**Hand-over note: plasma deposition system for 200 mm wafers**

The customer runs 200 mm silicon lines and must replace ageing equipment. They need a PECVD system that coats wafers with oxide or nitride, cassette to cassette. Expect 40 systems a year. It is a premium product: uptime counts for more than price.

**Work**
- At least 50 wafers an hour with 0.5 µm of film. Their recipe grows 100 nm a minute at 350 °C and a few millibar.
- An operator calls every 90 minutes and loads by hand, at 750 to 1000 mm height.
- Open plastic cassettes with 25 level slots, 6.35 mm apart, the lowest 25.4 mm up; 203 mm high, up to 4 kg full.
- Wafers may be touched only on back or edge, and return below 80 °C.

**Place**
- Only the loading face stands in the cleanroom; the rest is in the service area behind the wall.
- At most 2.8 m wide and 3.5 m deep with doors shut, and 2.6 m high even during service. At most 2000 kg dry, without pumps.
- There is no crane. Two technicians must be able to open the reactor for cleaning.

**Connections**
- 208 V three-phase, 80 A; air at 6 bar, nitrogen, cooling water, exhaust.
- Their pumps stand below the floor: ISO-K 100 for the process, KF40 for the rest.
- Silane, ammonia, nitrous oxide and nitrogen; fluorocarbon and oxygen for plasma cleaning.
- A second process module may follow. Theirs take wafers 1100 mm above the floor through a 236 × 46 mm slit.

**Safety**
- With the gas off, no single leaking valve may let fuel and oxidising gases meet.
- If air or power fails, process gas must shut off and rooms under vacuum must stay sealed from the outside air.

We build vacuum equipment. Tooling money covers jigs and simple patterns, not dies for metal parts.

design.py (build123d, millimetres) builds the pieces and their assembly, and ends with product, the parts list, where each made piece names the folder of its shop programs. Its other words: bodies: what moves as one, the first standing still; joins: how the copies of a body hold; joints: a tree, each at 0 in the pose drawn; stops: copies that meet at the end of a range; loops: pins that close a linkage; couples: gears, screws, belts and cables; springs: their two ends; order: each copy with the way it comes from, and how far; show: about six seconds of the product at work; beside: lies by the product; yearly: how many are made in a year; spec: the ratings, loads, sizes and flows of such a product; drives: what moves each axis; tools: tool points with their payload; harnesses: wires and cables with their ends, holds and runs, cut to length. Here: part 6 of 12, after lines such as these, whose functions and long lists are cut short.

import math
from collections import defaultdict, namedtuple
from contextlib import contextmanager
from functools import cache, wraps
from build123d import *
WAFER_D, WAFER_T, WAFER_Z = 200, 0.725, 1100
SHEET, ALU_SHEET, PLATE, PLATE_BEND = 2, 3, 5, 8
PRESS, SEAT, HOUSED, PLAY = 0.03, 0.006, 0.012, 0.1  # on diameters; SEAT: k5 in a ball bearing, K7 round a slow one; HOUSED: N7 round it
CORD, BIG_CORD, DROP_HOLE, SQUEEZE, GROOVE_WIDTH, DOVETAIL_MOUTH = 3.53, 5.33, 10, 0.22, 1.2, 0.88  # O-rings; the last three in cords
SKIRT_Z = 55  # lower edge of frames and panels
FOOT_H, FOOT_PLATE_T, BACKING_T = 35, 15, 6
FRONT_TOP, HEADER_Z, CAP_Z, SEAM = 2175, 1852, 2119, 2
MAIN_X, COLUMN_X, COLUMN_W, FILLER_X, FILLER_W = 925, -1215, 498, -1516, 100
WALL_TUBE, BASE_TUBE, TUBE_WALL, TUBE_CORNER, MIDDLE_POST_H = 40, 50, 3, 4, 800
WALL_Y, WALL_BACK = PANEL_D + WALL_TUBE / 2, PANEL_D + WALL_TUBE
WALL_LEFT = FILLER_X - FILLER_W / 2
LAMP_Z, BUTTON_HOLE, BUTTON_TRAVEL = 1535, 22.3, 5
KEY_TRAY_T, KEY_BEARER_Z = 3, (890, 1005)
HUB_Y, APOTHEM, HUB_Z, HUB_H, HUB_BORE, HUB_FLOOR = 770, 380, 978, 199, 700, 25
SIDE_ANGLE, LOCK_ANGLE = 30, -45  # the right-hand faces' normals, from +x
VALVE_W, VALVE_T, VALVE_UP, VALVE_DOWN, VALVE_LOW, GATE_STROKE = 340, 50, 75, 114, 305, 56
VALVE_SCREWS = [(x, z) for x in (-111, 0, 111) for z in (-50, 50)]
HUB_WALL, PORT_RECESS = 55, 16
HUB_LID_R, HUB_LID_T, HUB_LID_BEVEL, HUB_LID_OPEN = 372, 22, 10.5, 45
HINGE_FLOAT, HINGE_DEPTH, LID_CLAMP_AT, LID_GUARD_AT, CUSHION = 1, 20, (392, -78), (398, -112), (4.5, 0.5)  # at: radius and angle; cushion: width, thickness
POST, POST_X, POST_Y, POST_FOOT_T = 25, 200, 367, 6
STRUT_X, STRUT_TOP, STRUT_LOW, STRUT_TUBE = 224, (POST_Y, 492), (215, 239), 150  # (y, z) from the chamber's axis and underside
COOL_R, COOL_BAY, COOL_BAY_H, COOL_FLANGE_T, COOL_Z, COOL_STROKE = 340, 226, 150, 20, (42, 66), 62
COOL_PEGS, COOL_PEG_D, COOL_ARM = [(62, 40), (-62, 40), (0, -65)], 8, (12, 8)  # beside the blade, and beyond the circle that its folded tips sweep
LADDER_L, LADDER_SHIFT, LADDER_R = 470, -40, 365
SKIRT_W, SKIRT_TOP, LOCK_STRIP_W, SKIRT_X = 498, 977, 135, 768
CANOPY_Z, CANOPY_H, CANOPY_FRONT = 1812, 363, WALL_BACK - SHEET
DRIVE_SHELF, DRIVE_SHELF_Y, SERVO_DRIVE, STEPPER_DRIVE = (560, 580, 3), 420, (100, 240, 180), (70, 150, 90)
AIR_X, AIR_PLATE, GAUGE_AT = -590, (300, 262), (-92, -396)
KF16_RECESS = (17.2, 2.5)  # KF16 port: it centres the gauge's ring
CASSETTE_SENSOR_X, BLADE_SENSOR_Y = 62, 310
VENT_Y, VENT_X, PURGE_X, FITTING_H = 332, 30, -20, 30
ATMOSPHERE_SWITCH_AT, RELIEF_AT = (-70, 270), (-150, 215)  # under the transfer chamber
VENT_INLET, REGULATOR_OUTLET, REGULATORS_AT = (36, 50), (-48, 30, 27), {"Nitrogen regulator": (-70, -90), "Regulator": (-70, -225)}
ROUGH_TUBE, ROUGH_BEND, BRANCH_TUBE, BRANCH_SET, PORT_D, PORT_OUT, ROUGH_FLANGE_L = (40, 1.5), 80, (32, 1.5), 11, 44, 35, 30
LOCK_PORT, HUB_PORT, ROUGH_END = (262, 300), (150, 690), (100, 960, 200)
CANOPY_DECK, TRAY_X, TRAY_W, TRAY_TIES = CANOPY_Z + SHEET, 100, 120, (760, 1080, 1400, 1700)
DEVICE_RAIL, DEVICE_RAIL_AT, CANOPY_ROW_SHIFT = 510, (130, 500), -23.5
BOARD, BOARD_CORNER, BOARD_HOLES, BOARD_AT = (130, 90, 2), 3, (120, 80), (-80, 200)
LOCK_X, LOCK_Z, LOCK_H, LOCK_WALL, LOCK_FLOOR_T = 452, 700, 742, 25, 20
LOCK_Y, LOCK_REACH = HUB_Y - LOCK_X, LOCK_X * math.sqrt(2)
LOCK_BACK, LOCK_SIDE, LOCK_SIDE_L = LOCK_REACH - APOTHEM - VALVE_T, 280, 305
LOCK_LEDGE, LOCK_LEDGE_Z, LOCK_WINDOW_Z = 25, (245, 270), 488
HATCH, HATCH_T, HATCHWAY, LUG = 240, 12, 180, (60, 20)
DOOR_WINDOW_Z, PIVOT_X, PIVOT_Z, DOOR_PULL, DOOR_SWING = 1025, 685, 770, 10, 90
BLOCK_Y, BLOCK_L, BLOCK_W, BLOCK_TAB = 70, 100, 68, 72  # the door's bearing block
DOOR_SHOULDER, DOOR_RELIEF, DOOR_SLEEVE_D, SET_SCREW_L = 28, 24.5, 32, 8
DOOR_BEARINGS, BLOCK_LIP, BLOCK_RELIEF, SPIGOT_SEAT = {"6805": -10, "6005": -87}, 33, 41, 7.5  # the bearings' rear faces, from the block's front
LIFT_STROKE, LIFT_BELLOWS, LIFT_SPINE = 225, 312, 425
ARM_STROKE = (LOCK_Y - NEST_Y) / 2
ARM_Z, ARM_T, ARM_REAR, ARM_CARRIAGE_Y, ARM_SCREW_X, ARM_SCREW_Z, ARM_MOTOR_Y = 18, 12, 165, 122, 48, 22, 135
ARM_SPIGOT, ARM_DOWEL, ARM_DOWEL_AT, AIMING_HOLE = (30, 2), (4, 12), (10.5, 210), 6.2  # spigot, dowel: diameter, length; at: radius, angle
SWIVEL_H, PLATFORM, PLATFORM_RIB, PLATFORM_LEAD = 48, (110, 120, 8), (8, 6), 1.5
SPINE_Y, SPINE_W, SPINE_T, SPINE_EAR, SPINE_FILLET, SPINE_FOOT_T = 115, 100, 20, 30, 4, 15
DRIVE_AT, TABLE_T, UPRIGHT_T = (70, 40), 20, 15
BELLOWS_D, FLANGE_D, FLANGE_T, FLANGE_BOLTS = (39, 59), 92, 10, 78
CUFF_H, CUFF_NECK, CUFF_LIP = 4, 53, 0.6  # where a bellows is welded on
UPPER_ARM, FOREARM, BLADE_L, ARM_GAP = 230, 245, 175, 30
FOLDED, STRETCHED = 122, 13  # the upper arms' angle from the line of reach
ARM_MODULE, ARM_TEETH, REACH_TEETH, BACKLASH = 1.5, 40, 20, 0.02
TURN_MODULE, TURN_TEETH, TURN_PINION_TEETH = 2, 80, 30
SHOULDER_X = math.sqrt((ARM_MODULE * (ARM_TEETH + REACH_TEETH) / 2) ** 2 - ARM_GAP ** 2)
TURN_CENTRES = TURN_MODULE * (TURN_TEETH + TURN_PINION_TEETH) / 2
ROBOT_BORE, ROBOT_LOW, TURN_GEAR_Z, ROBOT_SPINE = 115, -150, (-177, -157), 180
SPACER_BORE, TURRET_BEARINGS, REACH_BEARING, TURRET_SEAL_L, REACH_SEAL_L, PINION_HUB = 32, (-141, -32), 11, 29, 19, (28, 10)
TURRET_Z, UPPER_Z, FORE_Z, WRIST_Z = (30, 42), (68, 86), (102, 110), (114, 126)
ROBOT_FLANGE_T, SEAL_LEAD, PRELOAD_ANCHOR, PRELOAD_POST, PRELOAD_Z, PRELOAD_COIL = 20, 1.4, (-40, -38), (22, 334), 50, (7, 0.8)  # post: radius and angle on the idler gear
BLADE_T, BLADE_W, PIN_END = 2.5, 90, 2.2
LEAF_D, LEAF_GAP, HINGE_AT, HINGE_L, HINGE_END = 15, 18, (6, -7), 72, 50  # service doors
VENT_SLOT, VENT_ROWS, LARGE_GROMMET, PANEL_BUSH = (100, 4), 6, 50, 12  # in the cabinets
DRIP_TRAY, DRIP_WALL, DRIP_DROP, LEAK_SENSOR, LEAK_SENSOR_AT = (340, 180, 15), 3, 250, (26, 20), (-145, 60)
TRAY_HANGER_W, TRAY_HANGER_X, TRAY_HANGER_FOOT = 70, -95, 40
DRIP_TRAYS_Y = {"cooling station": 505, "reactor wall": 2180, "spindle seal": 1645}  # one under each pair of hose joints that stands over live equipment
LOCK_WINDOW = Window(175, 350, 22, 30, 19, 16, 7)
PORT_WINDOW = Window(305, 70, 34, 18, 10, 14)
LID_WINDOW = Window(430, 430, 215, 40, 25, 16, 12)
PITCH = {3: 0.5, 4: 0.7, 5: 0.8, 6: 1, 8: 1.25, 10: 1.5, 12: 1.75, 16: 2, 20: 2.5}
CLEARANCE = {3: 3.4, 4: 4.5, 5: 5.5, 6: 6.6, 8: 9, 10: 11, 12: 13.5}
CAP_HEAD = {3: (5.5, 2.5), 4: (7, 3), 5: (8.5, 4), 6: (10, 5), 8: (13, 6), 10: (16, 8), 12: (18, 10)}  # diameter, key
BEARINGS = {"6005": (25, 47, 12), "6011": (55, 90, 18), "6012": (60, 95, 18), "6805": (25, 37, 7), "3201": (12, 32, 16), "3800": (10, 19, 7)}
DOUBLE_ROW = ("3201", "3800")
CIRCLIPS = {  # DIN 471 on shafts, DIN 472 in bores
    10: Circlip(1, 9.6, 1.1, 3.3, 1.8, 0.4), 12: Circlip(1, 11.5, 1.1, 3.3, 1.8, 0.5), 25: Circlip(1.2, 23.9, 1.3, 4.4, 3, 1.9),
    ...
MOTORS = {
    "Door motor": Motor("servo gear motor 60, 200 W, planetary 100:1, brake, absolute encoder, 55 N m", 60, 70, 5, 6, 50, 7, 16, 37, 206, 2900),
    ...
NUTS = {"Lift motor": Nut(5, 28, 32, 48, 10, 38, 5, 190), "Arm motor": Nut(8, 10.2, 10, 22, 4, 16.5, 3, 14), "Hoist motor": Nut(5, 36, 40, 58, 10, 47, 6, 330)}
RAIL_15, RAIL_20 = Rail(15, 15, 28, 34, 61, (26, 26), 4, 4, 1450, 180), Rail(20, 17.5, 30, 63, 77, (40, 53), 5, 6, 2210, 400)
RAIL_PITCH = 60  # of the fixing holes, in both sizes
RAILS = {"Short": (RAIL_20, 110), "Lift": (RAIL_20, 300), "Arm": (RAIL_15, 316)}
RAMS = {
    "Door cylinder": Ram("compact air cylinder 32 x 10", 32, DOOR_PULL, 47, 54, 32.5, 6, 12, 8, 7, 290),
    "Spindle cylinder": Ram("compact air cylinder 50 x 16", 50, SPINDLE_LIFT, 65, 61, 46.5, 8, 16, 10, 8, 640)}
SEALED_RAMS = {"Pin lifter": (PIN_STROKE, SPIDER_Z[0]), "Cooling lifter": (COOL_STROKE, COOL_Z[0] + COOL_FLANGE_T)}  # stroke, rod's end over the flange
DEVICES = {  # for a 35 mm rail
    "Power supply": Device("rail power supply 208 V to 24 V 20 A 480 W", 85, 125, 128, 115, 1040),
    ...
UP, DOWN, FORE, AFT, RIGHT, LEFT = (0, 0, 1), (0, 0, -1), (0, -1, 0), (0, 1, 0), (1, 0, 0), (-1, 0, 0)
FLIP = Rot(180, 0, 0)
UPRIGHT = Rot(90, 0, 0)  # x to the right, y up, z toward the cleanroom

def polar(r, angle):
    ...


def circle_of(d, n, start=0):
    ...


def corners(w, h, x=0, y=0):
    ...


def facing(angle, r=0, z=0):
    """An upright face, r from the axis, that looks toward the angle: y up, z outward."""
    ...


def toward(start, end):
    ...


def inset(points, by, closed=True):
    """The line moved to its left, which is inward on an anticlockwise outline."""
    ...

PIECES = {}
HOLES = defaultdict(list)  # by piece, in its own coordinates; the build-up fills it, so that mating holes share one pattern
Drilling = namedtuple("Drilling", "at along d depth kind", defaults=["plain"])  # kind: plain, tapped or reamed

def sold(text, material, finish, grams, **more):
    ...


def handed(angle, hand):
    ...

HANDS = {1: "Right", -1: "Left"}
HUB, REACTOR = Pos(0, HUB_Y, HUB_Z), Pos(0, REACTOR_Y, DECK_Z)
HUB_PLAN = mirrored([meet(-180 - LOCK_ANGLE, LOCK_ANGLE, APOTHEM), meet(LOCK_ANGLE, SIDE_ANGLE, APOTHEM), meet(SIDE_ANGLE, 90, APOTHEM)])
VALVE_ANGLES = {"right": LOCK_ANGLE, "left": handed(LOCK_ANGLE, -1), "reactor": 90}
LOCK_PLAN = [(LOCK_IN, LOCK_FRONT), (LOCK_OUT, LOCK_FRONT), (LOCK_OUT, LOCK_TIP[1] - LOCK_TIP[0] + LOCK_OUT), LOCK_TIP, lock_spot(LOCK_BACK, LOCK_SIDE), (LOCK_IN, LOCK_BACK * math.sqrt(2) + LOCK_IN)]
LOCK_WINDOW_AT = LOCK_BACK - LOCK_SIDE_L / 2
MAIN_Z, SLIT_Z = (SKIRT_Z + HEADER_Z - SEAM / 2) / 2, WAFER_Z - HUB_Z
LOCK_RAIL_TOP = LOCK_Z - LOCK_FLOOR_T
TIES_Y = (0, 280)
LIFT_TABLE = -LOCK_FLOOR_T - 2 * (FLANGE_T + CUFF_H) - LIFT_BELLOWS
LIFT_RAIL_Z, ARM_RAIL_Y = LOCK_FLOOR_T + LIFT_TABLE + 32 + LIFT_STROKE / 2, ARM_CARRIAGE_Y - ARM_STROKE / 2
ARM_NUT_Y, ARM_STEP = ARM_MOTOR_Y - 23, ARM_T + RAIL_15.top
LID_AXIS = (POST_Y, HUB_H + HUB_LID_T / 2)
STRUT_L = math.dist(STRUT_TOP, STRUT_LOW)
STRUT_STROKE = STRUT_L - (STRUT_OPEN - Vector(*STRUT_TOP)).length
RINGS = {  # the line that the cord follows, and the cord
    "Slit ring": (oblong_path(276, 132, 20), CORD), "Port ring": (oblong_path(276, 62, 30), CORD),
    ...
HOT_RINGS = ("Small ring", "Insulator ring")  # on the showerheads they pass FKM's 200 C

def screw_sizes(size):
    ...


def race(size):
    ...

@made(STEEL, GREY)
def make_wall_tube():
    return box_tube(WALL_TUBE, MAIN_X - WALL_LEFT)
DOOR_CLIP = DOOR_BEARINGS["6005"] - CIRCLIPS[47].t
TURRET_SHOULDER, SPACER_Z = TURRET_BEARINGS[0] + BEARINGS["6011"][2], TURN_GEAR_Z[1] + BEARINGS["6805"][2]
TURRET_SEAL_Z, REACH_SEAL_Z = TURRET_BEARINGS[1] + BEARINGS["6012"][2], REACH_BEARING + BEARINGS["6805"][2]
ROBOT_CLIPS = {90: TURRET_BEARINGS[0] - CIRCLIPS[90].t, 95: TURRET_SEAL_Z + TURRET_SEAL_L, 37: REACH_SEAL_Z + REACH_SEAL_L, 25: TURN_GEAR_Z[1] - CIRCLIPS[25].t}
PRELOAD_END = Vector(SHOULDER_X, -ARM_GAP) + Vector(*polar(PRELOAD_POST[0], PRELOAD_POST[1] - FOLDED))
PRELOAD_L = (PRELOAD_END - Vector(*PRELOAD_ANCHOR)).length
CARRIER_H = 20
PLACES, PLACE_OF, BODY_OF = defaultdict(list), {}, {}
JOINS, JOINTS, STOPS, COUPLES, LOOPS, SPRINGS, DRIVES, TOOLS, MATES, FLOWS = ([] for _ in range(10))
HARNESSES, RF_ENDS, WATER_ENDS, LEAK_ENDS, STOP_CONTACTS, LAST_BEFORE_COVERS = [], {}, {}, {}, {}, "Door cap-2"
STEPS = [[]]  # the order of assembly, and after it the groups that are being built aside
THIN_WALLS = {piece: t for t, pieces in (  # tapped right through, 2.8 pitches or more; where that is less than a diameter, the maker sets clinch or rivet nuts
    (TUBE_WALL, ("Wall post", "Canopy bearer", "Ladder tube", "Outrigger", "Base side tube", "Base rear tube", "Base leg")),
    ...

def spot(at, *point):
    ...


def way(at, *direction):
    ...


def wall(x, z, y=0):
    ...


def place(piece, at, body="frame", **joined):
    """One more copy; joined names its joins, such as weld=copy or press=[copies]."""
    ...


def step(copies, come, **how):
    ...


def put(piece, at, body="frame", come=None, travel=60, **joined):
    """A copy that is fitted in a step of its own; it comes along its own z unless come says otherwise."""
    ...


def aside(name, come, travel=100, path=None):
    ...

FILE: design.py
def bore(copy, seat, d, depth, kind="plain"):
    """A hole in that copy's piece, from the seat down its -z."""
    local, holes = PLACE_OF[copy].inverse() * seat, HOLES[copy.rpartition("-")[0]]
    hole = Drilling(tuple(spot(local)), tuple(way(local, *DOWN)), d, round(depth, 3), kind)
    middle = lambda h: Vector(h.at) + Vector(h.along) * h.depth / 2
    if not any(h.d == d and (middle(h) - middle(hole)).length < 0.01 for h in holes):
        holes.append(hole)


def pierce(seat, layers, d):
    """One hole through several copies, {copy: thickness} in turn; gives its length."""
    depth = 0
    for copy, thick in layers.items():
        bore(copy, seat * Pos(0, 0, -depth), d, thick)
        depth += thick
    return depth


def fasten(size, face, spots, through, into, sink=0, button=False, spare=None, singly=False, further=0, path=None, hole=None):
    """Screws at spots on a face. through: {copy: thickness} in turn; sink: the counterbore's depth; spare: thread beyond the tip;
    singly: each comes from its own side of the pattern, and from so much further off; path: the moves by which all come out; hole: a clearance other than the usual."""
    standard, piece = ("ISO7380 " if button else "ISO4762 ") + size, ("Button screw " if button else "Cap screw ") + size
    (d, length), screws = screw_sizes(size), []
    PIECES[piece] = {"bought": standard, "finish": "stainless"}
    for x, y in spots:
        seat = face * Pos(x, y)
        if sink:
            bore(next(iter(through)), seat, CAP_HEAD[d][0] + 1, sink)
        depth = pierce(seat, through, hole or CLEARANCE[d])
        tapped = THIN_WALLS.get(into.rpartition("-")[0]) or sink + length - depth + (spare or 2 * PITCH[d])
        bore(into, seat * Pos(0, 0, -depth), d, tapped, "tapped")
        screws.append(place(piece, seat * Pos(0, 0, -sink), BODY_OF[into]))
        if singly:
            step(screws[-1:], None, path=[way(face, 0, 0, length + sink + 1 + further), way(face, *(Vector(x, y).normalized() * 25))])
    if path:
        step(screws, None, path=path)
    elif not singly:
        step(screws, way(face), travel=length + sink + 1)
    return screws


def joint(name, kind, on, moves, at, axis, span=None, **more):
    JOINTS.append({"name": name, "type": kind, "on": on, "moves": moves, "at": spot(at), "axis": list(axis), **({"range": list(span)} if span else {}), **more})


def drive(name, by, rated, peak, speed, brake=False):
    DRIVES.append({"joint": name, "by": list(by[:2]), "rated": rated, "peak": peak, "speed": speed, "brake": brake})


def end_stops(name, span, low, high=None):
    STOPS.extend({"joint": name, "at": at, "between": list(pair)} for at, pair in zip(span, (low, high or low)))


def air_slide(name, unit, at, axis, stroke, newtons, speed, held=False, **more):
    """A slide that ends where its cylinder's piston does. held: the unit's own lock or spring keeps it shut without air."""
    joint(name, "slide", BODY_OF[unit[0]], BODY_OF[unit[1]], at, axis, (0, stroke), **({"holds_by": list(unit)} if held else {}), **more)
    end_stops(name, (0, stroke), unit[::-1])
    drive(name, unit, newtons, newtons, speed)


def fit_unit(fixed, moving, at, on, body, come=None, travel=60):
    unit = [place(fixed, at, on), place(moving, at, body)]
    step(unit, come or way(at), travel=travel)
    return unit


def fit_ring(name, face, host, come=None, travel=6):
    path, cord = RINGS[name]
    length, rubber = path(0).outer_wire().length, "FFKM" if name in HOT_RINGS else "FKM"
    PIECES[name] = sold(f"O-ring {rubber} {length / math.pi - cord:.0f} x {cord}", "rubber " + rubber, "black rubber", round(length * cord ** 2 * 0.00145, 1))
    return put(name, face, BODY_OF[host], come, travel)


def steel_grams(bore, d, length):
    return round(0.00785 * math.pi / 4 * (d ** 2 - bore ** 2) * length)


def fit_bearing(size, at, housing, body, come, travel=60):
    """Pressed into its housing; gives the inner ring, which the shaft is pressed into."""
    d, outside, width = BEARINGS[size]
    for ring, sizes in (("inner", (d, race(size))), ("outer", (race(size) + 2, outside))):
        own = sold(f"double-row angular contact ball bearing {size}", "bearing steel", "steel", steel_grams(*sizes, width))
        PIECES[f"Bearing {size} {ring}"] = own if size in DOUBLE_ROW else {"bought": f"BEARING {size}"}
    rings = [place(f"Bearing {size} outer", at, BODY_OF[housing], press=housing), place(f"Bearing {size} inner", at, body)]
    step(rings, come, travel=travel)
    return rings[1]


def fit_circlip(d, at, host, come, travel=15):
    c = CIRCLIPS[d]
    text = f"{'shaft circlip DIN 471' if c.groove < d else 'bore circlip DIN 472'} {d} x {c.t}, groove {c.groove} x {c.slot}"
    PIECES[f"Circlip {d}"] = sold(text, "stainless spring steel 301", "stainless", c.grams, flexible=True)
    put(f"Circlip {d}", at, BODY_OF[host], come, travel, snap=host)


def fit_motor(name, at, host, rotor, nut=None):
    """nut: how far from the flange its seat is, the copy that carries it, and that one's thickness."""
    m = MOTORS[name]
    shaft_grams = steel_grams(0, m.shaft, m.out + 30)
    PIECES[name + " case"] = sold(m.text, "aluminium and steel", "black paint", m.grams - shaft_grams)
    PIECES[name + " shaft"] = sold(m.text, "steel C45", "steel", shaft_grams)
    unit = [place(name + " case", at, BODY_OF[host]), place(name + " shaft", at, rotor)]
    if nut:
        n, (seat, carrier, thick) = NUTS[name], nut
        PIECES[name + " nut"] = sold(m.text, "steel", "steel", n.grams)
        unit.append(place(name + " nut", at * Pos(0, 0, seat), BODY_OF[carrier]))
    step(unit, way(at, *DOWN), travel=m.out + 5)
    fasten(f"M{m.screw}x{ {3: 16, 5: 16, 6: 25}[m.screw]}", at * FLIP * Pos(0, 0, m.flange), circle_of(m.bolts, 2 if name == "Arm motor" else 4, 45), {unit[0]: m.flange}, host)
    if name == "Hoist motor":  # into its deep nut block, the screws go from the nut's flange
        fasten(f"M{n.screw}x25", at * Pos(0, 0, seat - n.flange_t) * FLIP, circle_of(n.bolts, 2, 45), {unit[2]: n.flange_t}, carrier)
    elif nut:
        fasten(f"M{n.screw}x{thick + n.flange_t}", at * Pos(0, 0, seat + thick), circle_of(n.bolts, 2, 45), {carrier: thick}, unit[2], spare=0.01)
    return unit


def screw_axis(name, motor, unit, at, stroke, stops, newtons, speed, brake, **more):
    """A slide along the z of at, moved by a screw drive."""
    on, rotor, moves = (BODY_OF[copy] for copy in unit)
    joint(name, "slide", on, moves, at, way(at), (0, stroke), **more)
    joint(name + " screw", "hinge", on, rotor, at, way(at))
    COUPLES.append({"follows": name + " screw", "drive": name, "ratio": -360 / NUTS[motor].lead, "between": unit[1:], "unit": True})
    end_stops(name, (0, stroke), *stops)
    drive(name, unit, newtons, 1.5 * newtons, speed, brake)


def fit_rail(name, at, host, body, start, between_ribs=False, shift=0):
    """A rail along the x of at, its runner at start; shift: how far its holes lie off its middle.
    Between ribs the two go in as one, and the runner is pushed on to free the screw under it."""
    r, length = RAILS[name]
    text, count = f"profile rail and carriage {r.w}, holes {RAIL_PITCH} apart, rail cut to length", max(2, length // RAIL_PITCH)
    PIECES[name + " rail"] = sold(text, "bearing steel", "ground steel", round(r.grams_m * length / 1000))
    PIECES[f"Runner {r.w}"] = sold(text, "bearing steel", "ground steel", r.car_grams)
    rail, runner = place(name + " rail", at, BODY_OF[host]), place(f"Runner {r.w}", at * Pos(start, 0), body)
    holes = [(shift + RAIL_PITCH * (k - (count - 1) / 2), 0) for k in range(count)]
    screw_down = lambda spots: fasten(f"M{r.screw}x16", at * Pos(0, 0, r.h), spots, {rail: r.h}, host, sink=r.h - 8)
    if between_ribs:
        step([rail, runner], way(at), travel=60)
        screw_down(holes[1:])
        screw_down(holes[:1])
        STEPS[-1][-1]["aside"] = {runner: way(at, r.car_l, 0, 0)}
    else:
        step([rail], way(at), travel=60)
        screw_down(holes)
        step([runner], way(at, *LEFT), travel=length / 2 + start + r.car_l / 2 + 2)
    return runner


def on_runner(runner, carrier, thick, length, sink=0, button=False):
    r = RAIL_15 if runner.startswith("Runner 15") else RAIL_20
    fasten(f"M{r.car_screw}x{length}", PLACE_OF[runner] * Pos(0, 0, r.top + thick), corners(*r.holes), {carrier: thick}, runner, sink, button)


def fit_cylinder(name, at, host, thick, carrier, tab, come):
    c = RAMS[name]
    PIECES[name + " case"], PIECES[name + " rod"] = sold(c.text, "aluminium", "aluminium", round(0.75 * c.grams)), sold(c.text, "steel", "chrome", round(0.25 * c.grams))
    unit = fit_unit(name + " case", name + " rod", at, BODY_OF[host], BODY_OF[carrier], come, 80)
    fasten(f"M{c.screw}x35", at * FLIP * Pos(0, 0, thick), corners(c.holes, c.holes)[::2], {host: thick}, unit[0])
    fasten(f"M{c.thread}x25", at * Pos(0, 0, c.length + c.out + tab), [(0, 0)], {carrier: tab}, unit[1])
    return unit


def fit_lifter(name, at, host, body):
    stroke, top = SEALED_RAMS[name]
    text = f"bellows-sealed air actuator 25 x {stroke}, guided rod"
    PIECES[name + " case"], PIECES[name + " rod"] = sold(text, "stainless steel 304", "stainless", 700 + 4 * stroke), sold(text, "stainless steel 304", "stainless", 220)
    fit_ring("Small ring", at * FLIP, host)
    unit = fit_unit(name + " case", name + " rod", at, "frame", body, DOWN, top + 10)
    fasten("M5x16", at * FLIP * Pos(0, 0, FLANGE_T), circle_of(58, 3, 30), {unit[0]: FLANGE_T}, host, sink=4)
    air_slide(body, unit, at, UP, stroke, 250, 40)
    return unit[1]


def fit_window(name, window, face, host, ring, size, spots):
    fit_ring(ring, face * Pos(0, 0, -window.sunk), host)
    put(name + " pane", face * Pos(0, 0, -window.sunk), BODY_OF[host])
    frame = put(name + " window frame", face, BODY_OF[host])
    fasten(size, face * Pos(0, 0, window.frame), spots, {frame: window.frame}, host, button=True)


def fit_foot(tube, at):
    plate = put("Foot plate", at * Pos(0, 0, SKIRT_Z), come=DOWN, weld=tube)
    bore(plate, at * Pos(0, 0, SKIRT_Z), 16, FOOT_PLATE_T, "tapped")
    bore(tube, at * Pos(0, 0, SKIRT_Z) * FLIP, 18, TUBE_WALL)
    return at


def fit_spine_foot(piece, at, spine_copy, length):
    foot = put(piece, at * Pos(*DRIVE_AT, -length), come=DOWN)
    fasten("M8x35", at * Pos(0, SPINE_Y + SPINE_T / 2, -length - SPINE_FOOT_T) * FLIP, [(-35, 0), (35, 0)], {foot: SPINE_FOOT_T}, spine_copy)
    return foot


def hang_spine(at, spine_copy, host):
    fasten("M8x35", at * Pos(0, SPINE_Y + SPINE_T + 18, -SPINE_T) * FLIP, [(-35, 0), (35, 0)], {spine_copy: SPINE_T}, host)


def fit_bellows(piece, top, length, body):
    """Welded between the body below and a flange whose face is at top."""
    low = top * Pos(0, 0, -FLANGE_T - CUFF_H - length)
    bellows = put(piece, low, travel=450)
    flange = put("Bellows flange", top, travel=450, weld=bellows)
    fit_ring("Flange ring", top, flange)
    SPRINGS.append({"copy": bellows, "from": ["frame", spot(low, 0, 0, length)], "to": [body, spot(low)]})
    return flange


def fit_catch(face, host):
    bore(host, face, 4, TUBE_WALL, "tapped")
    return put("Magnet catch", face)


def fit_drip_tray(name, z, **how):
    at = Pos(0, DRIP_TRAYS_Y[name], z)
    pan_copy = put("Drip tray", at, **how)
    sensor = put("Leak sensor", at * Pos(*LEAK_SENSOR_AT, DRIP_WALL), travel=30, glue=pan_copy)
    LEAK_ENDS[name] = end_on(sensor, "lead", (0, 0, LEAK_SENSOR[1]), UP, fitted_in_place=True)
    return pan_copy


def hang_drip_tray(name, z, host):
    """Under a host whose lower face lies at z."""
    at = Pos(TRAY_HANGER_X, DRIP_TRAYS_Y[name] + DRIP_TRAY[1] / 2, z)
    with aside(name + " tray", DOWN):
        hanger = put("Tray hanger", at, come=AFT, weld=fit_drip_tray(name, z - DRIP_DROP))
    fasten("M5x10", at * Pos(0, TRAY_HANGER_FOOT - 14, -ALU_SHEET) * FLIP, circle_of(TRAY_HANGER_W - 24, 2), {hanger: ALU_SHEET}, host, button=True)


def fit_in_panel(piece, face, sheet):
    """A switch that stands on this face, with its nut behind the sheet."""
    thick = THIN_WALLS[sheet.rpartition("-")[0]]
    bore(sheet, face, PANEL_BUSH + 0.5, thick)
    unit = put(piece, face, BODY_OF[sheet])
    put("Panel nut", face * Pos(0, 0, -thick) * FLIP, BODY_OF[sheet], travel=10)
    return unit


def fit_stop_button(name, at, panel, path, guard=0):
    """path: the moves by which its contact block comes out."""
    bore(panel, at, BUTTON_HOLE, SHEET)
    if guard:
        put("Stop guard", at)
    unit = fit_unit("Stop button body", "Stop button head", at * Pos(0, 0, guard), "frame", name)
    STOP_CONTACTS[name] = place("Stop contacts", at * Pos(0, 0, -SHEET))
    step([STOP_CONTACTS[name]], None, path=path)
    joint(name, "slide", "frame", name, at * Pos(0, 0, 10), way(at, *DOWN), (0, BUTTON_TRAVEL), holds_by=unit)


def fit_grommet(sheet, face, large=False):
    bore(sheet, face, LARGE_GROMMET if large else 25, SHEET)
    return put("Large grommet" if large else "Grommet", face)


def fit_devices(at, sheet, names, shift=0):
    """A 35 mm rail, with a row of devices snapped on, so far off its middle."""
    widths = [DEVICES[name].w if name in DEVICES else BOARD[0] + 30 for name in names]
    rail, x = put("Device rail", at), shift - sum(widths) / 2 - len(names)
    fasten("M4x8", at * Pos(0, 0, 1), [(-DEVICE_RAIL / 3, 0), (DEVICE_RAIL / 3, 0)], {rail: 1}, sheet, button=True)
    for name, w in zip(names, widths):
        if name in DEVICES:
            PIECES[name] = sold(DEVICES[name].text, "PA6-GF30 V0", "light grey plastic", DEVICES[name].grams)
        device = put(name, at * Pos(x + w / 2 + 1, 0), snap=rail)
        if name == "Board carrier":
            put("Controller board", PLACE_OF[device] * Pos(0, 0, CARRIER_H), snap=device)
        x += w + 2


def fit_leaf(piece, name, face, high, post, catch, stop=False):
    """A service door over a face whose origin is the middle of the hinged edge."""
    at = face * Pos(0, 0, LEAF_GAP)
    with aside(name, way(at), 20):
        door = put(piece, at, name)
        for y in (HINGE_END - high / 2, high / 2 - HINGE_END):
            base, wing = fit_unit("Hinge base", "Hinge leaf", at * Pos(HINGE_AT[0], y, HINGE_AT[1]), "frame", name, way(at, *DOWN))
            JOINS.extend([[base, post, "weld"], [wing, door, "weld"]])
    joint(name, "hinge", "frame", name, PLACE_OF[base], way(at, 0, -1, 0), (0, 90), holds_by=[catch, door])  # when shut; open, it stands free on its upright pins
    end_stops(name, (0, 90), (door, catch), (door, put("Door stop", at, weld=post)) if stop else (wing, base))


def cabinet_mouth(box, size):
    """At the middle of its door's hinged edge."""
    return PLACE_OF[box] * Rot(0, 180, 0) * Pos(6 - size[0] / 2, 0, size[2])


def fit_guard_lock(box, size):
    """Keeps a cabinet's door shut while the tool runs."""
    fit_in_panel("Door magnet", cabinet_mouth(box, size) * Pos(size[0] - 31, 0), box)


ALONG_X, ALONG_Y = Rot(0, 90, 0), Rot(90, 0, 0)


def build_handler_frame():
    """The wall frame and the two ladders under the transfer chamber, as one weldment"""
    low, tall = SKIRT_Z + WALL_TUBE / 2, (SKIRT_Z + FRONT_TOP) / 2
    sill = put("Wall tube", Pos((WALL_LEFT + MAIN_X) / 2, WALL_Y, low) * ALONG_X)
    posts = [put("Wall post", Pos(h * (MAIN_X - WALL_TUBE / 2), WALL_Y, tall) * Rot(0, 0, 90 - 90 * h), weld=sill) for h in HANDS]
    posts += [put("Wall post", Pos(COLUMN_X + h * (COLUMN_W - WALL_TUBE) / 2, WALL_Y, tall) * Rot(0, 0, 90 - 90 * h), weld=sill) for h in HANDS]
    middle = put("Middle post", Pos(0, WALL_Y, SKIRT_Z + WALL_TUBE + MIDDLE_POST_H / 2), weld=sill)
    put("Wall tube", Pos((WALL_LEFT + MAIN_X) / 2, WALL_Y, FRONT_TOP - WALL_TUBE / 2) * ALONG_X, come=UP, weld=posts)
    put("Canopy bearer", Pos(0, WALL_Y, CANOPY_Z + WALL_TUBE / 2) * ALONG_X, come=AFT, weld=posts[:2])
    for h, post in zip(HANDS, posts):
        bearer = put("Lock bearer", Pos(h * (MAIN_X - WALL_TUBE / 2) / 2, WALL_Y, LOCK_RAIL_TOP - WALL_TUBE / 2) * Rot(0, 0, 90 - 90 * h) * ALONG_X, come=AFT, weld=[post, middle])
        for x, beside in ((MAIN_X - WALL_TUBE - 62.5, post), (WALL_TUBE / 2 + 62.5, middle)):
            put("Shelf pad", wall(h * x, LOCK_RAIL_TOP, SHEET), weld=[beside, bearer])
        put("Outrigger", Pos(h * (SKIRT_X - SHEET - WALL_TUBE / 2), WALL_BACK + 170, low) * ALONG_Y * Rot(0, 0, 90 - 90 * h), come=AFT, weld=sill)
    put("Key tray bearer", wall(COLUMN_X, KEY_BEARER_Z[0], SHEET), weld=posts[2:])
    put("Cable tray", Pos(TRAY_X, WALL_BACK, LOCK_RAIL_TOP), come=AFT, weld=["Lock bearer-1", "Canopy bearer-1"])
    stringers = [put("Stringer", Pos(h * 120, (HUB_Y - BASE_TUBE / 2 + WALL_BACK) / 2, low) * ALONG_Y, come=AFT, weld=sill) for h in HANDS]
    across = lambda y: Pos(0, HUB_Y + y, SKIRT_Z + BASE_TUBE / 2) * UPRIGHT * Rot(0, -90, 0)
    front, sills = put("Front tie", across(TIES_Y[0]), come=UP, weld=stringers), []
    feet = [fit_foot(sill, Pos(x, WALL_Y)) for x in (COLUMN_X, -SKIRT_X, SKIRT_X)]
    for h in HANDS:
        side = Pos(0, HUB_Y) * facing(handed(SIDE_ANGLE, h), LADDER_R) * Pos(h * LADDER_SHIFT, 0)
        sills.append(put("Ladder tube", side * Pos(0, SKIRT_Z + BASE_TUBE / 2) * ALONG_X, come=UP, weld=front))
        legs = [put("Ladder leg", side * Pos(end * (LADDER_L - BASE_TUBE) / 2, (HUB_Z + SKIRT_Z) / 2) * ALONG_Y, come=UP, weld=sills[-1]) for end in (-1, 1)]
        put("Ladder tube", side * Pos(0, HUB_Z - BASE_TUBE / 2) * ALONG_X, come=UP, weld=legs)
        feet += [fit_foot(sills[-1], side * Pos(x, 0) * Rot(-90, 0, 0)) for x in (-h * 190, h * 20)]
        put("Floor anchor", side * Pos(h * 120, 0) * Rot(-90, 0, -90), come=DOWN, weld=sills[-1])
    put("Rear tie", across(TIES_Y[1]), come=UP, weld=sills)
    shelf = put("Drive shelf", Pos(0, DRIVE_SHELF_Y, SKIRT_Z + WALL_TUBE), weld=stringers)
    step([place("Levelling foot", at) for at in feet], DOWN, travel=45)
    fit_drives(shelf, SKIRT_Z + WALL_TUBE + DRIVE_SHELF[2], [Pos(90 * h, 570) for h in HANDS], [Pos(220 * h, 220) for h in HANDS], [Pos(0, 300) * Rot(0, 0, -90)])


def spring_post(eye, host, gap):
    """A screw that stands out of its host, with a spring's eye under its head."""
    bore(host, eye * Pos(0, 0, -gap), 4, 12, "tapped")
    return place("Cap screw M4x16", eye * Pos(0, 0, PRELOAD_COIL[1] / 2), BODY_OF[host])


def build_robot(chamber):
    at = HUB * Rot(0, 0, 90)
    level = lambda z: at * Pos(0, 0, z)
    fit_ring("Large ring", at * FLIP, chamber)
    with aside("robot drive", DOWN):
        housing = put("Robot housing", at)
        rings = [fit_bearing(size, level(z), housing, "turret", come) for size, z, come in zip(("6011", "6012"), TURRET_BEARINGS, (DOWN, UP))]
        put("Turret seal", level(TURRET_SEAL_Z), press=housing)
        for d, come in ((90, DOWN), (95, UP)):
            fit_circlip(d, level(ROBOT_CLIPS[d]), housing, come)
    fasten("M8x35", level(-ROBOT_FLANGE_T) * FLIP, circle_of(152, 4, 45), {housing: ROBOT_FLANGE_T}, chamber)
    with aside("turret", UP, 220):
        turret = put("Turret", at, "turret", press=rings)
        rings = [fit_bearing("6805", level(TURN_GEAR_Z[1]), turret, "reach shaft", DOWN)]
        put("Bearing spacer", level(SPACER_Z), "turret", travel=200)
        rings.append(fit_bearing("6805", level(REACH_BEARING), turret, "reach shaft", UP))
        put("Reach seal", level(REACH_SEAL_Z), "turret", press=turret)
        fit_circlip(37, level(ROBOT_CLIPS[37]), turret, UP)
        pinion = put("Reach shaft", at, "reach shaft", travel=220, press=rings)
        fit_circlip(25, level(ROBOT_CLIPS[25]), pinion, DOWN)
        pins = {s: put("Shoulder pin", at * Pos(SHOULDER_X, s * ARM_GAP, TURRET_Z[1]), "turret", press=turret) for s in (1, -1)}
    gear = put("Turn gear", level(TURN_GEAR_Z[0]), "turret", DOWN)
    fasten("M5x30", level(TURN_GEAR_Z[0]) * FLIP, circle_of(46, 4), {gear: 20}, turret, sink=6)
    reach_motor = fit_motor("Reach motor", level(TURN_GEAR_Z[0]), gear, "reach shaft")
    JOINS.append([reach_motor[1], pinion, "press"])
    hanger = at * Pos(-DRIVE_AT[0], TURN_CENTRES - DRIVE_AT[1])
    with aside("turn drive", DOWN):
        spine_copy = put("Robot spine", hanger * Pos(0, SPINE_Y))
        foot = fit_spine_foot("Motor foot", hanger, spine_copy, ROBOT_SPINE)
        turn_motor = fit_motor("Turn motor", at * Pos(0, TURN_CENTRES, -ROBOT_SPINE - SPINE_FOOT_T), foot, "turn pinion")
        small = put("Turn pinion", at * Pos(0, TURN_CENTRES, TURN_GEAR_Z[0]), "turn pinion")
        put("Set screw", PLACE_OF[small] * Pos(MOTORS["Turn motor"].shaft / 2 + SEAT + SET_SCREW_L, 0, PINION_HUB[1] / 2 - 2) * ALONG_X, "turn pinion", travel=10)
    hang_spine(hanger, spine_copy, chamber)
    (back, out), thick = polar(UPPER_ARM, FOLDED), UPPER_Z[1] - UPPER_Z[0]
    lean = math.degrees(math.asin(out / FOREARM))
    wrist_at, gears, wrist_gears, wrist_rings, pivots = at * Pos(SHOULDER_X + back + polar(FOREARM, lean)[0], 0), {}, {}, {}, {}
    for s, name, piece, width in ((1, "drive", "Drive gear", 24), (-1, "idler", "Idler gear", 12)):
        shoulder = at * Pos(SHOULDER_X, s * ARM_GAP) * Rot(0, 0, s * FOLDED)
        elbow = at * Pos(SHOULDER_X + back, s * (ARM_GAP + out)) * Rot(0, 0, -s * lean)
        pivots[s] = shoulder * Pos(0, 0, UPPER_Z[0]), elbow * Pos(0, 0, FORE_Z[0]), elbow * Pos(FOREARM, 0, FORE_Z[0] + 1)
        bore(turret, shoulder * Pos(0, 0, TURRET_Z[1]), 12, 12, "reamed")
        with aside(name + " arm", UP):
            arm = put("Upper arm", pivots[s][0], name + " arm")
            JOINS.append([fit_bearing("3201", pivots[s][0], arm, "turret", DOWN), pins[s], "press"])
            gears[s] = put(piece, pivots[s][0] * Pos(0, 0, -width), name + " arm", DOWN)
            fasten("M4x30", shoulder * Pos(0, 0, UPPER_Z[1]), circle_of(44, 3, 60), {arm: thick}, gears[s])
            if s < 0:
                with aside("preload spring on its post", DOWN, 20):
                    step([spring_post(at * Pos(PRELOAD_END) * Pos(0, 0, PRELOAD_Z) * FLIP, gears[s], UPPER_Z[0] - width - PRELOAD_Z)], DOWN, travel=20)
                    spring = put("Preload spring", level(PRELOAD_Z) * toward(PRELOAD_ANCHOR, tuple(PRELOAD_END)[:2]), "turret", UP, 20)
            bore(arm, elbow * Pos(0, 0, UPPER_Z[1]), 10, thick, "reamed")
            pin = put("Elbow pin", elbow * Pos(0, 0, UPPER_Z[1]), name + " arm", press=arm)
        fit_circlip(12, pivots[s][0] * Pos(0, 0, BEARINGS["3201"][2]), pins[s], UP)
        with aside(name + " forearm", UP):
            fore = put("Forearm", elbow * Pos(0, 0, FORE_Z[0]), name + " forearm")
            JOINS.append([fit_bearing("3800", pivots[s][1], fore, name + " arm", DOWN), pin, "press"])
            wrist_rings[s] = fit_bearing("3800", pivots[s][2], fore, "wrist", UP)
            wrist_gears[s] = put("Wrist gear", elbow * Pos(FOREARM, 0, FORE_Z[1]), name + " forearm")
            fasten("M4x8", elbow * Pos(FOREARM, 0, FORE_Z[0]) * FLIP, circle_of(32, 3), {fore: 8}, wrist_gears[s], sink=3, button=True)
        fit_circlip(10, pivots[s][1] * Pos(0, 0, BEARINGS["3800"][2]), pin, UP)
    step([spring_post(at * Pos(*PRELOAD_ANCHOR, PRELOAD_Z), turret, PRELOAD_Z - TURRET_Z[1])], UP, travel=12)
    SPRINGS.append({"copy": spring, "from": ["turret", spot(PLACE_OF[spring])], "to": ["idler arm", spot(PLACE_OF[spring], PRELOAD_L, 0, 0)]})
    with aside("wrist", UP):
        wrist = put("Wrist", wrist_at * Pos(0, 0, WRIST_Z[0]), "wrist")
        for s in (1, -1):
            bore(wrist, wrist_at * Pos(0, s * ARM_GAP, WRIST_Z[1]), 10, 12, "reamed")
            put("Wrist pin", wrist_at * Pos(0, s * ARM_GAP, WRIST_Z[0]) * FLIP, "wrist", DOWN, press=[wrist, wrist_rings[s]])
        blade = put("Blade", wrist_at * Pos(0, 0, SLIT_Z), "wrist")
        fasten("M4x8", wrist_at * Pos(0, 0, SLIT_Z), [(32, y) for y in (-30, 0, 30)], {blade: BLADE_T}, wrist, button=True)
    for k, s in enumerate((1, -1), 1):
        fit_circlip(10, pivots[s][2] * Pos(0, 0, -CIRCLIPS[10].t), f"Wrist pin-{k}", DOWN, 8)
    joint("robot turn", "hinge", "frame", "turret", at, UP, (-185, 185))
    joint("turn pinion", "hinge", "frame", "turn pinion", PLACE_OF[small], UP)
    joint("robot reach", "hinge", "turret", "drive arm", pivots[1][0], DOWN, (0, FOLDED - STRETCHED), after={"reactor gate": GATE_STROKE, "robot turn": 0})
    joint("reach shaft", "hinge", "turret", "reach shaft", at, UP)
    joint("idler shoulder", "hinge", "turret", "idler arm", pivots[-1][0], UP)
    joint("elbow", "hinge", "drive arm", "drive forearm", pivots[1][1], UP)
    joint("drive wrist", "hinge", "drive forearm", "wrist", pivots[1][2], UP)
    joint("idler wrist", "hinge", "wrist", "idler forearm", pivots[-1][2], UP)
    LOOPS.append({"between": ["idler forearm", "idler arm"], "at": spot(pivots[-1][1]), "axis": list(UP)})
    COUPLES.extend([{"follows": "turn pinion", "drive": "robot turn", "ratio": -TURN_TEETH / TURN_PINION_TEETH, "between": [small, gear]},
                    {"follows": "reach shaft", "drive": "robot reach", "ratio": ARM_TEETH / REACH_TEETH, "between": [pinion, gears[1]]},
                    {"follows": "idler shoulder", "drive": "robot reach", "ratio": 1, "between": [gears[-1], gears[1]]},
                    {"follows": "idler wrist", "drive": "drive wrist", "ratio": 1, "between": [wrist_gears[-1], wrist_gears[1]]}])
    drive("robot turn", turn_motor, 30, 90, 120)
    drive("robot reach", reach_motor, 11, 33, 90)
    TOOLS.append({"on": blade, "at": spot(wrist_at, BLADE_L, 0, SLIT_Z), "payload_kg": 0.1})


def bolt_valve(face, host, thick, valve, sink=0, path=None):
    """From inside the chamber, through its wall."""
    fasten(f"M8x{thick - sink + 10}", face * Rot(0, 180, 0) * Pos(0, 0, thick), VALVE_SCREWS, {host: thick}, valve, sink=sink, spare=2, path=path)


def fit_slit_valve(name, face):
    unit = fit_unit("Slit valve body", "Slit valve gate", face, "frame", name + " gate")
    air_slide(name + " gate", unit, face * Pos(0, 0, VALVE_T / 2), DOWN, GATE_STROKE, 700, 60, held=True)
    return unit[0]


def build_transfer_chamber():
    chamber, valves = put("Transfer chamber", HUB), {}
    put("Roughing port", ROUGH_PORTS["transfer"], come=DOWN, weld=chamber)
    for h in HANDS:
        port = HUB * facing(handed(SIDE_ANGLE, h), APOTHEM, SLIT_Z)
        fit_window("Port", PORT_WINDOW, port * Pos(0, 0, -PORT_RECESS), chamber, "Port ring", "M4x20", [(x, y) for x in (-150, -90, -30, 30, 90, 150) for y in (-46, 46)])
        for x, y in [*corners(372, 110), (-186, 0), (186, 0), *corners(264, 126), *corners(214, 126)]:  # a second module bolts on here
            bore(chamber, port * Pos(x, y), 8, 14, "tapped")
    for name, angle in VALVE_ANGLES.items():
        face = HUB * facing(angle, APOTHEM, SLIT_Z)
        fit_ring("Slit ring", face, chamber)
        if name != "reactor":
            valves[name] = fit_slit_valve(name, face)
            bolt_valve(face, chamber, HUB_WALL, valves[name])
    MATES.append([chamber, "slit 200", spot(face), way(face)])
    for x, y in inset(HUB_PLAN, 24)[1::3] + inset(HUB_PLAN, 24)[:1]:  # for three eye bolts
        bore(chamber, HUB * Pos(round(x), round(y), HUB_H), 12, 18, "tapped")
    bay = HUB * Pos(0, -COOL_R)
    with aside("cooling station", DOWN):
        flange = put("Cooling flange", bay)
        fit_ring("Cooling ring", bay, flange)
        rod = fit_lifter("Cooling lifter", bay * Pos(0, 0, -COOL_FLANGE_T), flange, "cooling pins")
        spider = put("Cooling spider", bay * Pos(0, 0, COOL_Z[0]), "cooling pins")
        fasten("M6x16", bay * Pos(0, 0, COOL_Z[0] + COOL_ARM[1]), [(0, 0)], {spider: COOL_ARM[1]}, rod)
    fasten("M5x30", bay * Pos(0, 0, -COOL_FLANGE_T) * FLIP, circle_of(COOL_BAY + 30, 4, 45), {flange: COOL_FLANGE_T}, chamber)
    port = HUB * Pos(0, BLADE_SENSOR_Y) * FLIP
    bore(chamber, port, 12, HUB_FLOOR, "tapped")
    put("Wafer sensor", port)
    for piece, point, stud in (("Lock gauge", ATMOSPHERE_SWITCH_AT, 12), ("Relief valve", RELIEF_AT, 20)):  # as on the locks, the gauge's atmosphere switch ends the vent
        bore(chamber, HUB * Pos(*point) * FLIP, stud, HUB_FLOOR, "tapped")
        put(piece, HUB * Pos(*point) * FLIP)
    build_robot(chamber)
    hang_drip_tray("cooling station", HUB_Z, chamber)
    return chamber, valves


def build_elevator(at, floor, side):
    body, top = side + " elevator", at * Pos(0, 0, -LOCK_FLOOR_T)
    with aside(side + " bellows", DOWN, 60):
        shaft = put("Lift shaft", at * Pos(0, 0, LIFT_TABLE), body)
        put("Arm feedthrough", at * Pos(0, 0, LIFT_TABLE), body, DOWN, 20 - LIFT_TABLE)
        flange = fit_bellows("Lift bellows", top, LIFT_BELLOWS, body)
    fasten("M5x16", top * FLIP * Pos(0, 0, FLANGE_T), circle_of(FLANGE_BOLTS, 3, 90), {flange: FLANGE_T}, floor, sink=4)
    motor_at = top * Pos(*DRIVE_AT, -LIFT_SPINE - SPINE_FOOT_T)
    with aside(side + " lift drive", DOWN, 40):
        spine_copy = put("Lift spine", top * Pos(0, SPINE_Y))
        runner = fit_rail("Lift", top * Pos(0, SPINE_Y, LIFT_RAIL_Z) * UPRIGHT * Rot(0, 0, 90), spine_copy, body, -LIFT_STROKE / 2, between_ribs=True)
        bracket = put("Lift bracket", at * Pos(0, 0, LIFT_TABLE), body, FORE)
        on_runner(runner, bracket, UPRIGHT_T, 25)
        foot = fit_spine_foot("Motor foot", top, spine_copy, LIFT_SPINE)
        unit = fit_motor("Lift motor", motor_at, foot, body + " screw", (LOCK_FLOOR_T + LIFT_SPINE + SPINE_FOOT_T + LIFT_TABLE - TABLE_T, bracket, TABLE_T))
    hang_spine(top, spine_copy, floor)
    # The arm is aimed at its nest here, from below and run out: the wide holes swing its tip 12 each way, and the spine's screws put it 7 off at most
    fasten("M5x25", at * Pos(0, 0, LIFT_TABLE - TABLE_T) * FLIP, circle_of(50, 3, 90), {bracket: TABLE_T}, shaft, button=True, hole=AIMING_HOLE)
    screw_axis(body, "Lift motor", unit, motor_at, LIFT_STROKE, [(runner, spine_copy)], 1400, 50, True)
    return shaft

def build_cassette_arm(at, shaft, side, h):
    """Two stages, one on the other, carry a swivel out through the doorway."""
    pin, over = at * Pos(*polar(*ARM_DOWEL_AT), ARM_Z + ARM_SPIGOT[1]), ARM_T - ARM_SPIGOT[1]
    bore(shaft, pin, ARM_DOWEL[0], ARM_DOWEL[1] / 2 + 1, "reamed")
    key = put("Arm dowel", pin, side + " elevator", press=shaft)
    plate = put("Arm deck", at * Pos(0, 0, ARM_Z), side + " elevator", press=key)
    bore(plate, pin * Pos(0, 0, over), ARM_DOWEL[0], over, "reamed")
    fasten("M5x16", at * Pos(0, 0, ARM_Z + ARM_T), circle_of(20, 3, 30), {plate: over}, shaft, sink=6)
    door_open = {side + " door pull": DOOR_PULL, side + " door": DOOR_SWING}
    for k, (piece, body, x) in enumerate((("Arm stage", side + " arm", ARM_SCREW_X), ("Arm tongue", side + " tongue", -ARM_SCREW_X))):
        level = at * Pos(0, 0, ARM_Z + ARM_T + k * ARM_STEP)
        runner = fit_rail("Arm", level * Pos(0, ARM_RAIL_Y) * Rot(0, 0, -90), plate, body, -ARM_STROKE / 2, between_ribs=True, shift=12)  # clear of the shaft's screws
        stage = put(piece, level * Pos(0, 0, RAIL_15.top), body)
        on_runner(runner, stage, ARM_T, 8, sink=9, button=True)
        motor_at = level * Pos(x, ARM_MOTOR_Y, ARM_SCREW_Z) * UPRIGHT
        unit = fit_motor("Arm motor", motor_at, plate, body + " screw", (ARM_MOTOR_Y - ARM_NUT_Y, stage, 12))
        screw_axis(body, "Arm motor", unit, motor_at, ARM_STROKE, [(runner, plate)], 100, 80, False, after=door_open)
        plate = stage
    level = at * Pos(0, 0, ARM_Z + ARM_T + 2 * ARM_STEP)
    unit = fit_unit("Swivel case", "Swivel table", level, side + " tongue", side + " swivel")
    fasten("M4x30", level * Pos(0, 0, SWIVEL_H - 10), corners(56, 56)[::2], {unit[0]: SWIVEL_H - 10}, plate, sink=16)
    platform, seat = put("Cassette platform", level * Pos(0, 0, SWIVEL_H), side + " swivel"), level * Pos(0, 0, SWIVEL_H + PLATFORM[2])
    fasten("M4x16", seat, circle_of(30, 3, 90), {platform: PLATFORM[2]}, unit[1], sink=4.5)
    joint(side + " swivel", "hinge", side + " tongue", side + " swivel", level, (0, 0, h), (0, -LOCK_ANGLE))
    drive(side + " swivel", unit, 2, 3, 45, True)  # its brake is the self-locking worm
    TOOLS.append({"on": platform, "at": spot(seat), "payload_kg": 4.5})
    return platform


def build_door_drive(floor, lock, side, h):
    at, slide = wall(h * PIVOT_X, PIVOT_Z, BLOCK_Y), side + " door block"
    runner = fit_rail("Short", Pos(h * PIVOT_X, BLOCK_Y + (BLOCK_L - DOOR_PULL) / 2, LOCK_Z) * Rot(0, 0, -90), floor, slide, -DOOR_PULL / 2)
    with aside(slide, (h, 0, 0), 75):
        housing = put("Door block", at, slide)
        bearing = lambda size: fit_bearing(size, at * Pos(0, 0, DOOR_BEARINGS[size]), housing, side + " door", AFT, BLOCK_L)
        rings = [bearing("6805")]
        spacer = put("Door sleeve", at, side + " door", AFT, BLOCK_L)
        rings.append(bearing("6005"))
        fit_circlip(47, at * Pos(0, 0, DOOR_CLIP), housing, AFT)
        motor = fit_motor("Door motor", at * Pos(0, 0, -BLOCK_L) * Rot(0, 0, 180), housing, side + " door")
    on_runner(runner, housing, PIVOT_Z - LOCK_Z - RAIL_20.top + BLOCK_W / 2, 80, sink=4)
    ram = RAMS["Door cylinder"]
    unit = fit_cylinder("Door cylinder", at * Pos(0, BLOCK_TAB, -BLOCK_L - ram.out - ram.length) * Rot(0, 0, 90 * h), lock, LUG[1], housing, 15, UP)
    air_slide(side + " door pull", unit, at, FORE, DOOR_PULL, 410, 30)
    joint(side + " door", "hinge", slide, side + " door", at, (0, -h, 0), (0, DOOR_SWING), after={side + " door pull": DOOR_PULL})
    drive(side + " door", motor, 55, 110, 45, True)
    return rings, housing, spacer


def build_lock(h, valve, bearer):
    side, at = HANDS[h].lower(), Pos(h * LOCK_X, LOCK_Y, LOCK_Z)
    with aside(side + " lock floor", UP, 700):
        floor = put(HANDS[h] + " lock floor", at)
        put("Roughing port", ROUGH_PORTS[side], come=DOWN, weld=floor)
        platform = build_cassette_arm(at, build_elevator(at, floor, side), side, h)
        fit_ring("Lock ring", at if h > 0 else at * Pos(0, 0, (2 * SQUEEZE - 1) * CORD) * Rot(0, 180, 0), floor, UP)
    fasten("M8x25", Pos(h * LOCK_X, WALL_Y, LOCK_RAIL_TOP - WALL_TUBE) * FLIP, [(-200, 0), (200, 0)], {bearer: WALL_TUBE}, floor, sink=WALL_TUBE - TUBE_WALL)
    mouth = at * facing(handed(135, h), LOCK_BACK, WAFER_Z - LOCK_Z)
    with aside(side + " lock body", UP, 520):
        lock = put(HANDS[h] + " lock body", at)
        fit_ring("Slit ring", mouth, lock)
    rim = inset(LOCK_PLAN, 8)
    spots = [(h * (p[0] + (q[0] - p[0]) * (k + 0.5) / n), -p[1] - (q[1] - p[1]) * (k + 0.5) / n) for p, q in zip(rim, rim[1:] + rim[:1]) for n in [round(math.dist(p, q) / 190)] for k in range(n)]
    fasten("M6x35", at * Pos(0, 0, -LOCK_FLOOR_T) * FLIP, spots, {floor: LOCK_FLOOR_T}, lock, singly=True, further=40)
    bolt_valve(mouth, lock, LOCK_WALL, valve, path=[way(mouth, 0, 0, -110), [*polar(420, handed(45, h)), 0]])
    w, high = LOCK_WINDOW.w / 2 + 23, LOCK_WINDOW.h / 2 + 23
    spots = [(x, y) for x in (-w, w) for y in (-140, -70, 0, 70, 140)] + [(x, y) for x in (-45, 45) for y in (-high, high)]
    fit_window("Lock", LOCK_WINDOW, at * facing(handed(45, h), LOCK_SIDE) * Pos(h * LOCK_WINDOW_AT, LOCK_WINDOW_Z), lock, "Lock pane ring", "M5x25", spots)
    fit_ring("Hatch ring", at * Pos(0, 0, LOCK_H), lock)
    hatch = put("Lock hatch", at * Pos(0, 0, LOCK_H))
    fasten("M5x16", at * Pos(0, 0, LOCK_H + HATCH_T), circle_of(HATCH - 18, 4, 45), {hatch: HATCH_T}, lock, sink=5.5)
    for piece, point in (("Vent valve", (0, VENT_Y + VENT_INLET[0] - LOCK_Y)), ("Lock gauge", (0, -50)), ("Wafer sensor", (-h * CASSETTE_SENSOR_X, 0))):
        bore(hatch, at * Pos(*point, LOCK_H + HATCH_T), 12, HATCH_T, "tapped")
        put(piece, at * Pos(*point, LOCK_H + HATCH_T))
    for x, y in inset(LOCK_PLAN, 24)[::3]:  # for two eye bolts
        bore(lock, at * Pos(h * x, y, LOCK_H), 10, 16, "tapped")
    if h < 0:
        step([place("Cassette", PLACE_OF[platform] * Pos(0, 0, PLATFORM[2]), BODY_OF[platform], rests=platform)], None, path=[[0, 0, 15], [0, -600, 0]])
    MATES.append([lock, "slit 200", spot(mouth), way(mouth)])
    return build_door_drive(floor, lock, side, h)


def build_transfer_lid(chamber):
    top, body = HUB * Pos(0, 0, HUB_H), "transfer lid"
    port = top * Pos(*GAUGE_AT)
    bore(chamber, port, *KF16_RECESS)
    bore(chamber, port, 10, HUB_H - COOL_BAY_H)
    MATES.append([chamber, "KF16 port", spot(port), list(UP)])
    fasten("M5x16", port * Pos(0, 0, 9), circle_of(38.1, 6), {put("Gauge", port): 9}, chamber, sink=4, singly=True)
    fit_ring("Transfer ring", top, chamber)
    lid, face = put("Transfer lid", top, body), top * Pos(0, 0, HUB_LID_T)
    fit_window("Lid", LID_WINDOW, face, lid, "Lid pane ring", "M5x25", circle_of(LID_WINDOW.w + 66, 10))
    for h in HANDS:
        grip = face * Pos(*polar(HUB_LID_R - 55, handed(-19, h))) * Rot(0, 0, handed(-19, h) + 90)
        fasten("M5x16", grip * Pos(0, 0, 4), [(-74, 0), (74, 0)], {put("Lid handle", grip, body): 4}, lid)
        stand = top * Pos(h * POST_X, POST_Y)
        with aside(HANDS[h].lower() + " post", UP):
            foot = put("Post foot", stand)
            post = put("Canopy post", stand * Rot(0, 0, 90 - 90 * h), weld=foot)
        fasten("M5x16", stand * Pos(0, 0, POST_FOOT_T), [(-11, -24), (11, -24)], {foot: POST_FOOT_T}, chamber)
        outward = lambda x, point: HUB * Pos(h * x, *point) * Rot(0, 90 * h, 0)
        hinge, flank = outward(POST_X + POST / 2, LID_AXIS), POST_X + POST / 2
        bore(post, hinge, 10, POST, "reamed")
        put("Lid pin", hinge, press=post)
        seat = face * Pos(h * (flank - 7.5), STRUT_LOW[0])
        lug = put("Strut lug", seat, body)
        fasten("M5x30", seat * Pos(0, 0, 28), [(0, -14), (0, 14)], {lug: 28}, lid, sink=10)
        bore(post, outward(flank, STRUT_TOP), 8, POST, "reamed")
        bore(lug, outward(flank, STRUT_LOW), 8, 15, "reamed")
        name = HANDS[h].lower() + " gas spring"
        strut = HUB * Pos(h * STRUT_X, *STRUT_TOP) * Rot(math.degrees(math.atan2(STRUT_TOP[0] - STRUT_LOW[0], STRUT_LOW[1] - STRUT_TOP[1])), 0, 0)
        unit = fit_unit("Gas spring tube", "Gas spring rod", strut, name, name + " rod", (h, 0, 0))
        put("Strut pin", outward(flank + 23, STRUT_TOP), press=post)
        put("Strut pin", outward(flank + 23, STRUT_LOW), body, press=lug)
        joint(name, "hinge", "frame", name, strut, (1, 0, 0))
        joint(name + " rod", "slide", name, name + " rod", strut * Pos(0, 0, STRUT_TUBE), way(strut, *DOWN), (0, round(STRUT_STROKE, 2)))
        LOOPS.append({"between": [name + " rod", body], "at": spot(strut, 0, 0, STRUT_L), "axis": [1, 0, 0]})
    clamp_at, switch_at = (top * Pos(*polar(r, angle)) * Rot(0, 0, angle + 180) for r, angle in (LID_CLAMP_AT, LID_GUARD_AT))
    for seat in (clamp_at, switch_at):
        bore(chamber, seat, 8, 16, "tapped")
    put("Transfer lid switch", switch_at)
    clamp = fit_unit("Lid clamp post", "Lid clamp arm", clamp_at, "frame", "lid clamp")
    joint("lid clamp", "hinge", "frame", "lid clamp", clamp_at * Pos(0, 0, HUB_LID_T + 7), UP, (0, 90), holds_by=clamp)
    joint(body, "hinge", "frame", body, hinge, (-1, 0, 0), (0, HUB_LID_OPEN), holds_by=unit, after={"lid clamp": 90})
    end_stops(body, (0, HUB_LID_OPEN), (lid, chamber), unit)


ROUGH_PORTS = {"transfer": Pos(*HUB_PORT, HUB_Z - PORT_OUT), **{HANDS[h].lower(): Pos(h * LOCK_PORT[0], LOCK_PORT[1], LOCK_RAIL_TOP - PORT_OUT) for h in HANDS}}
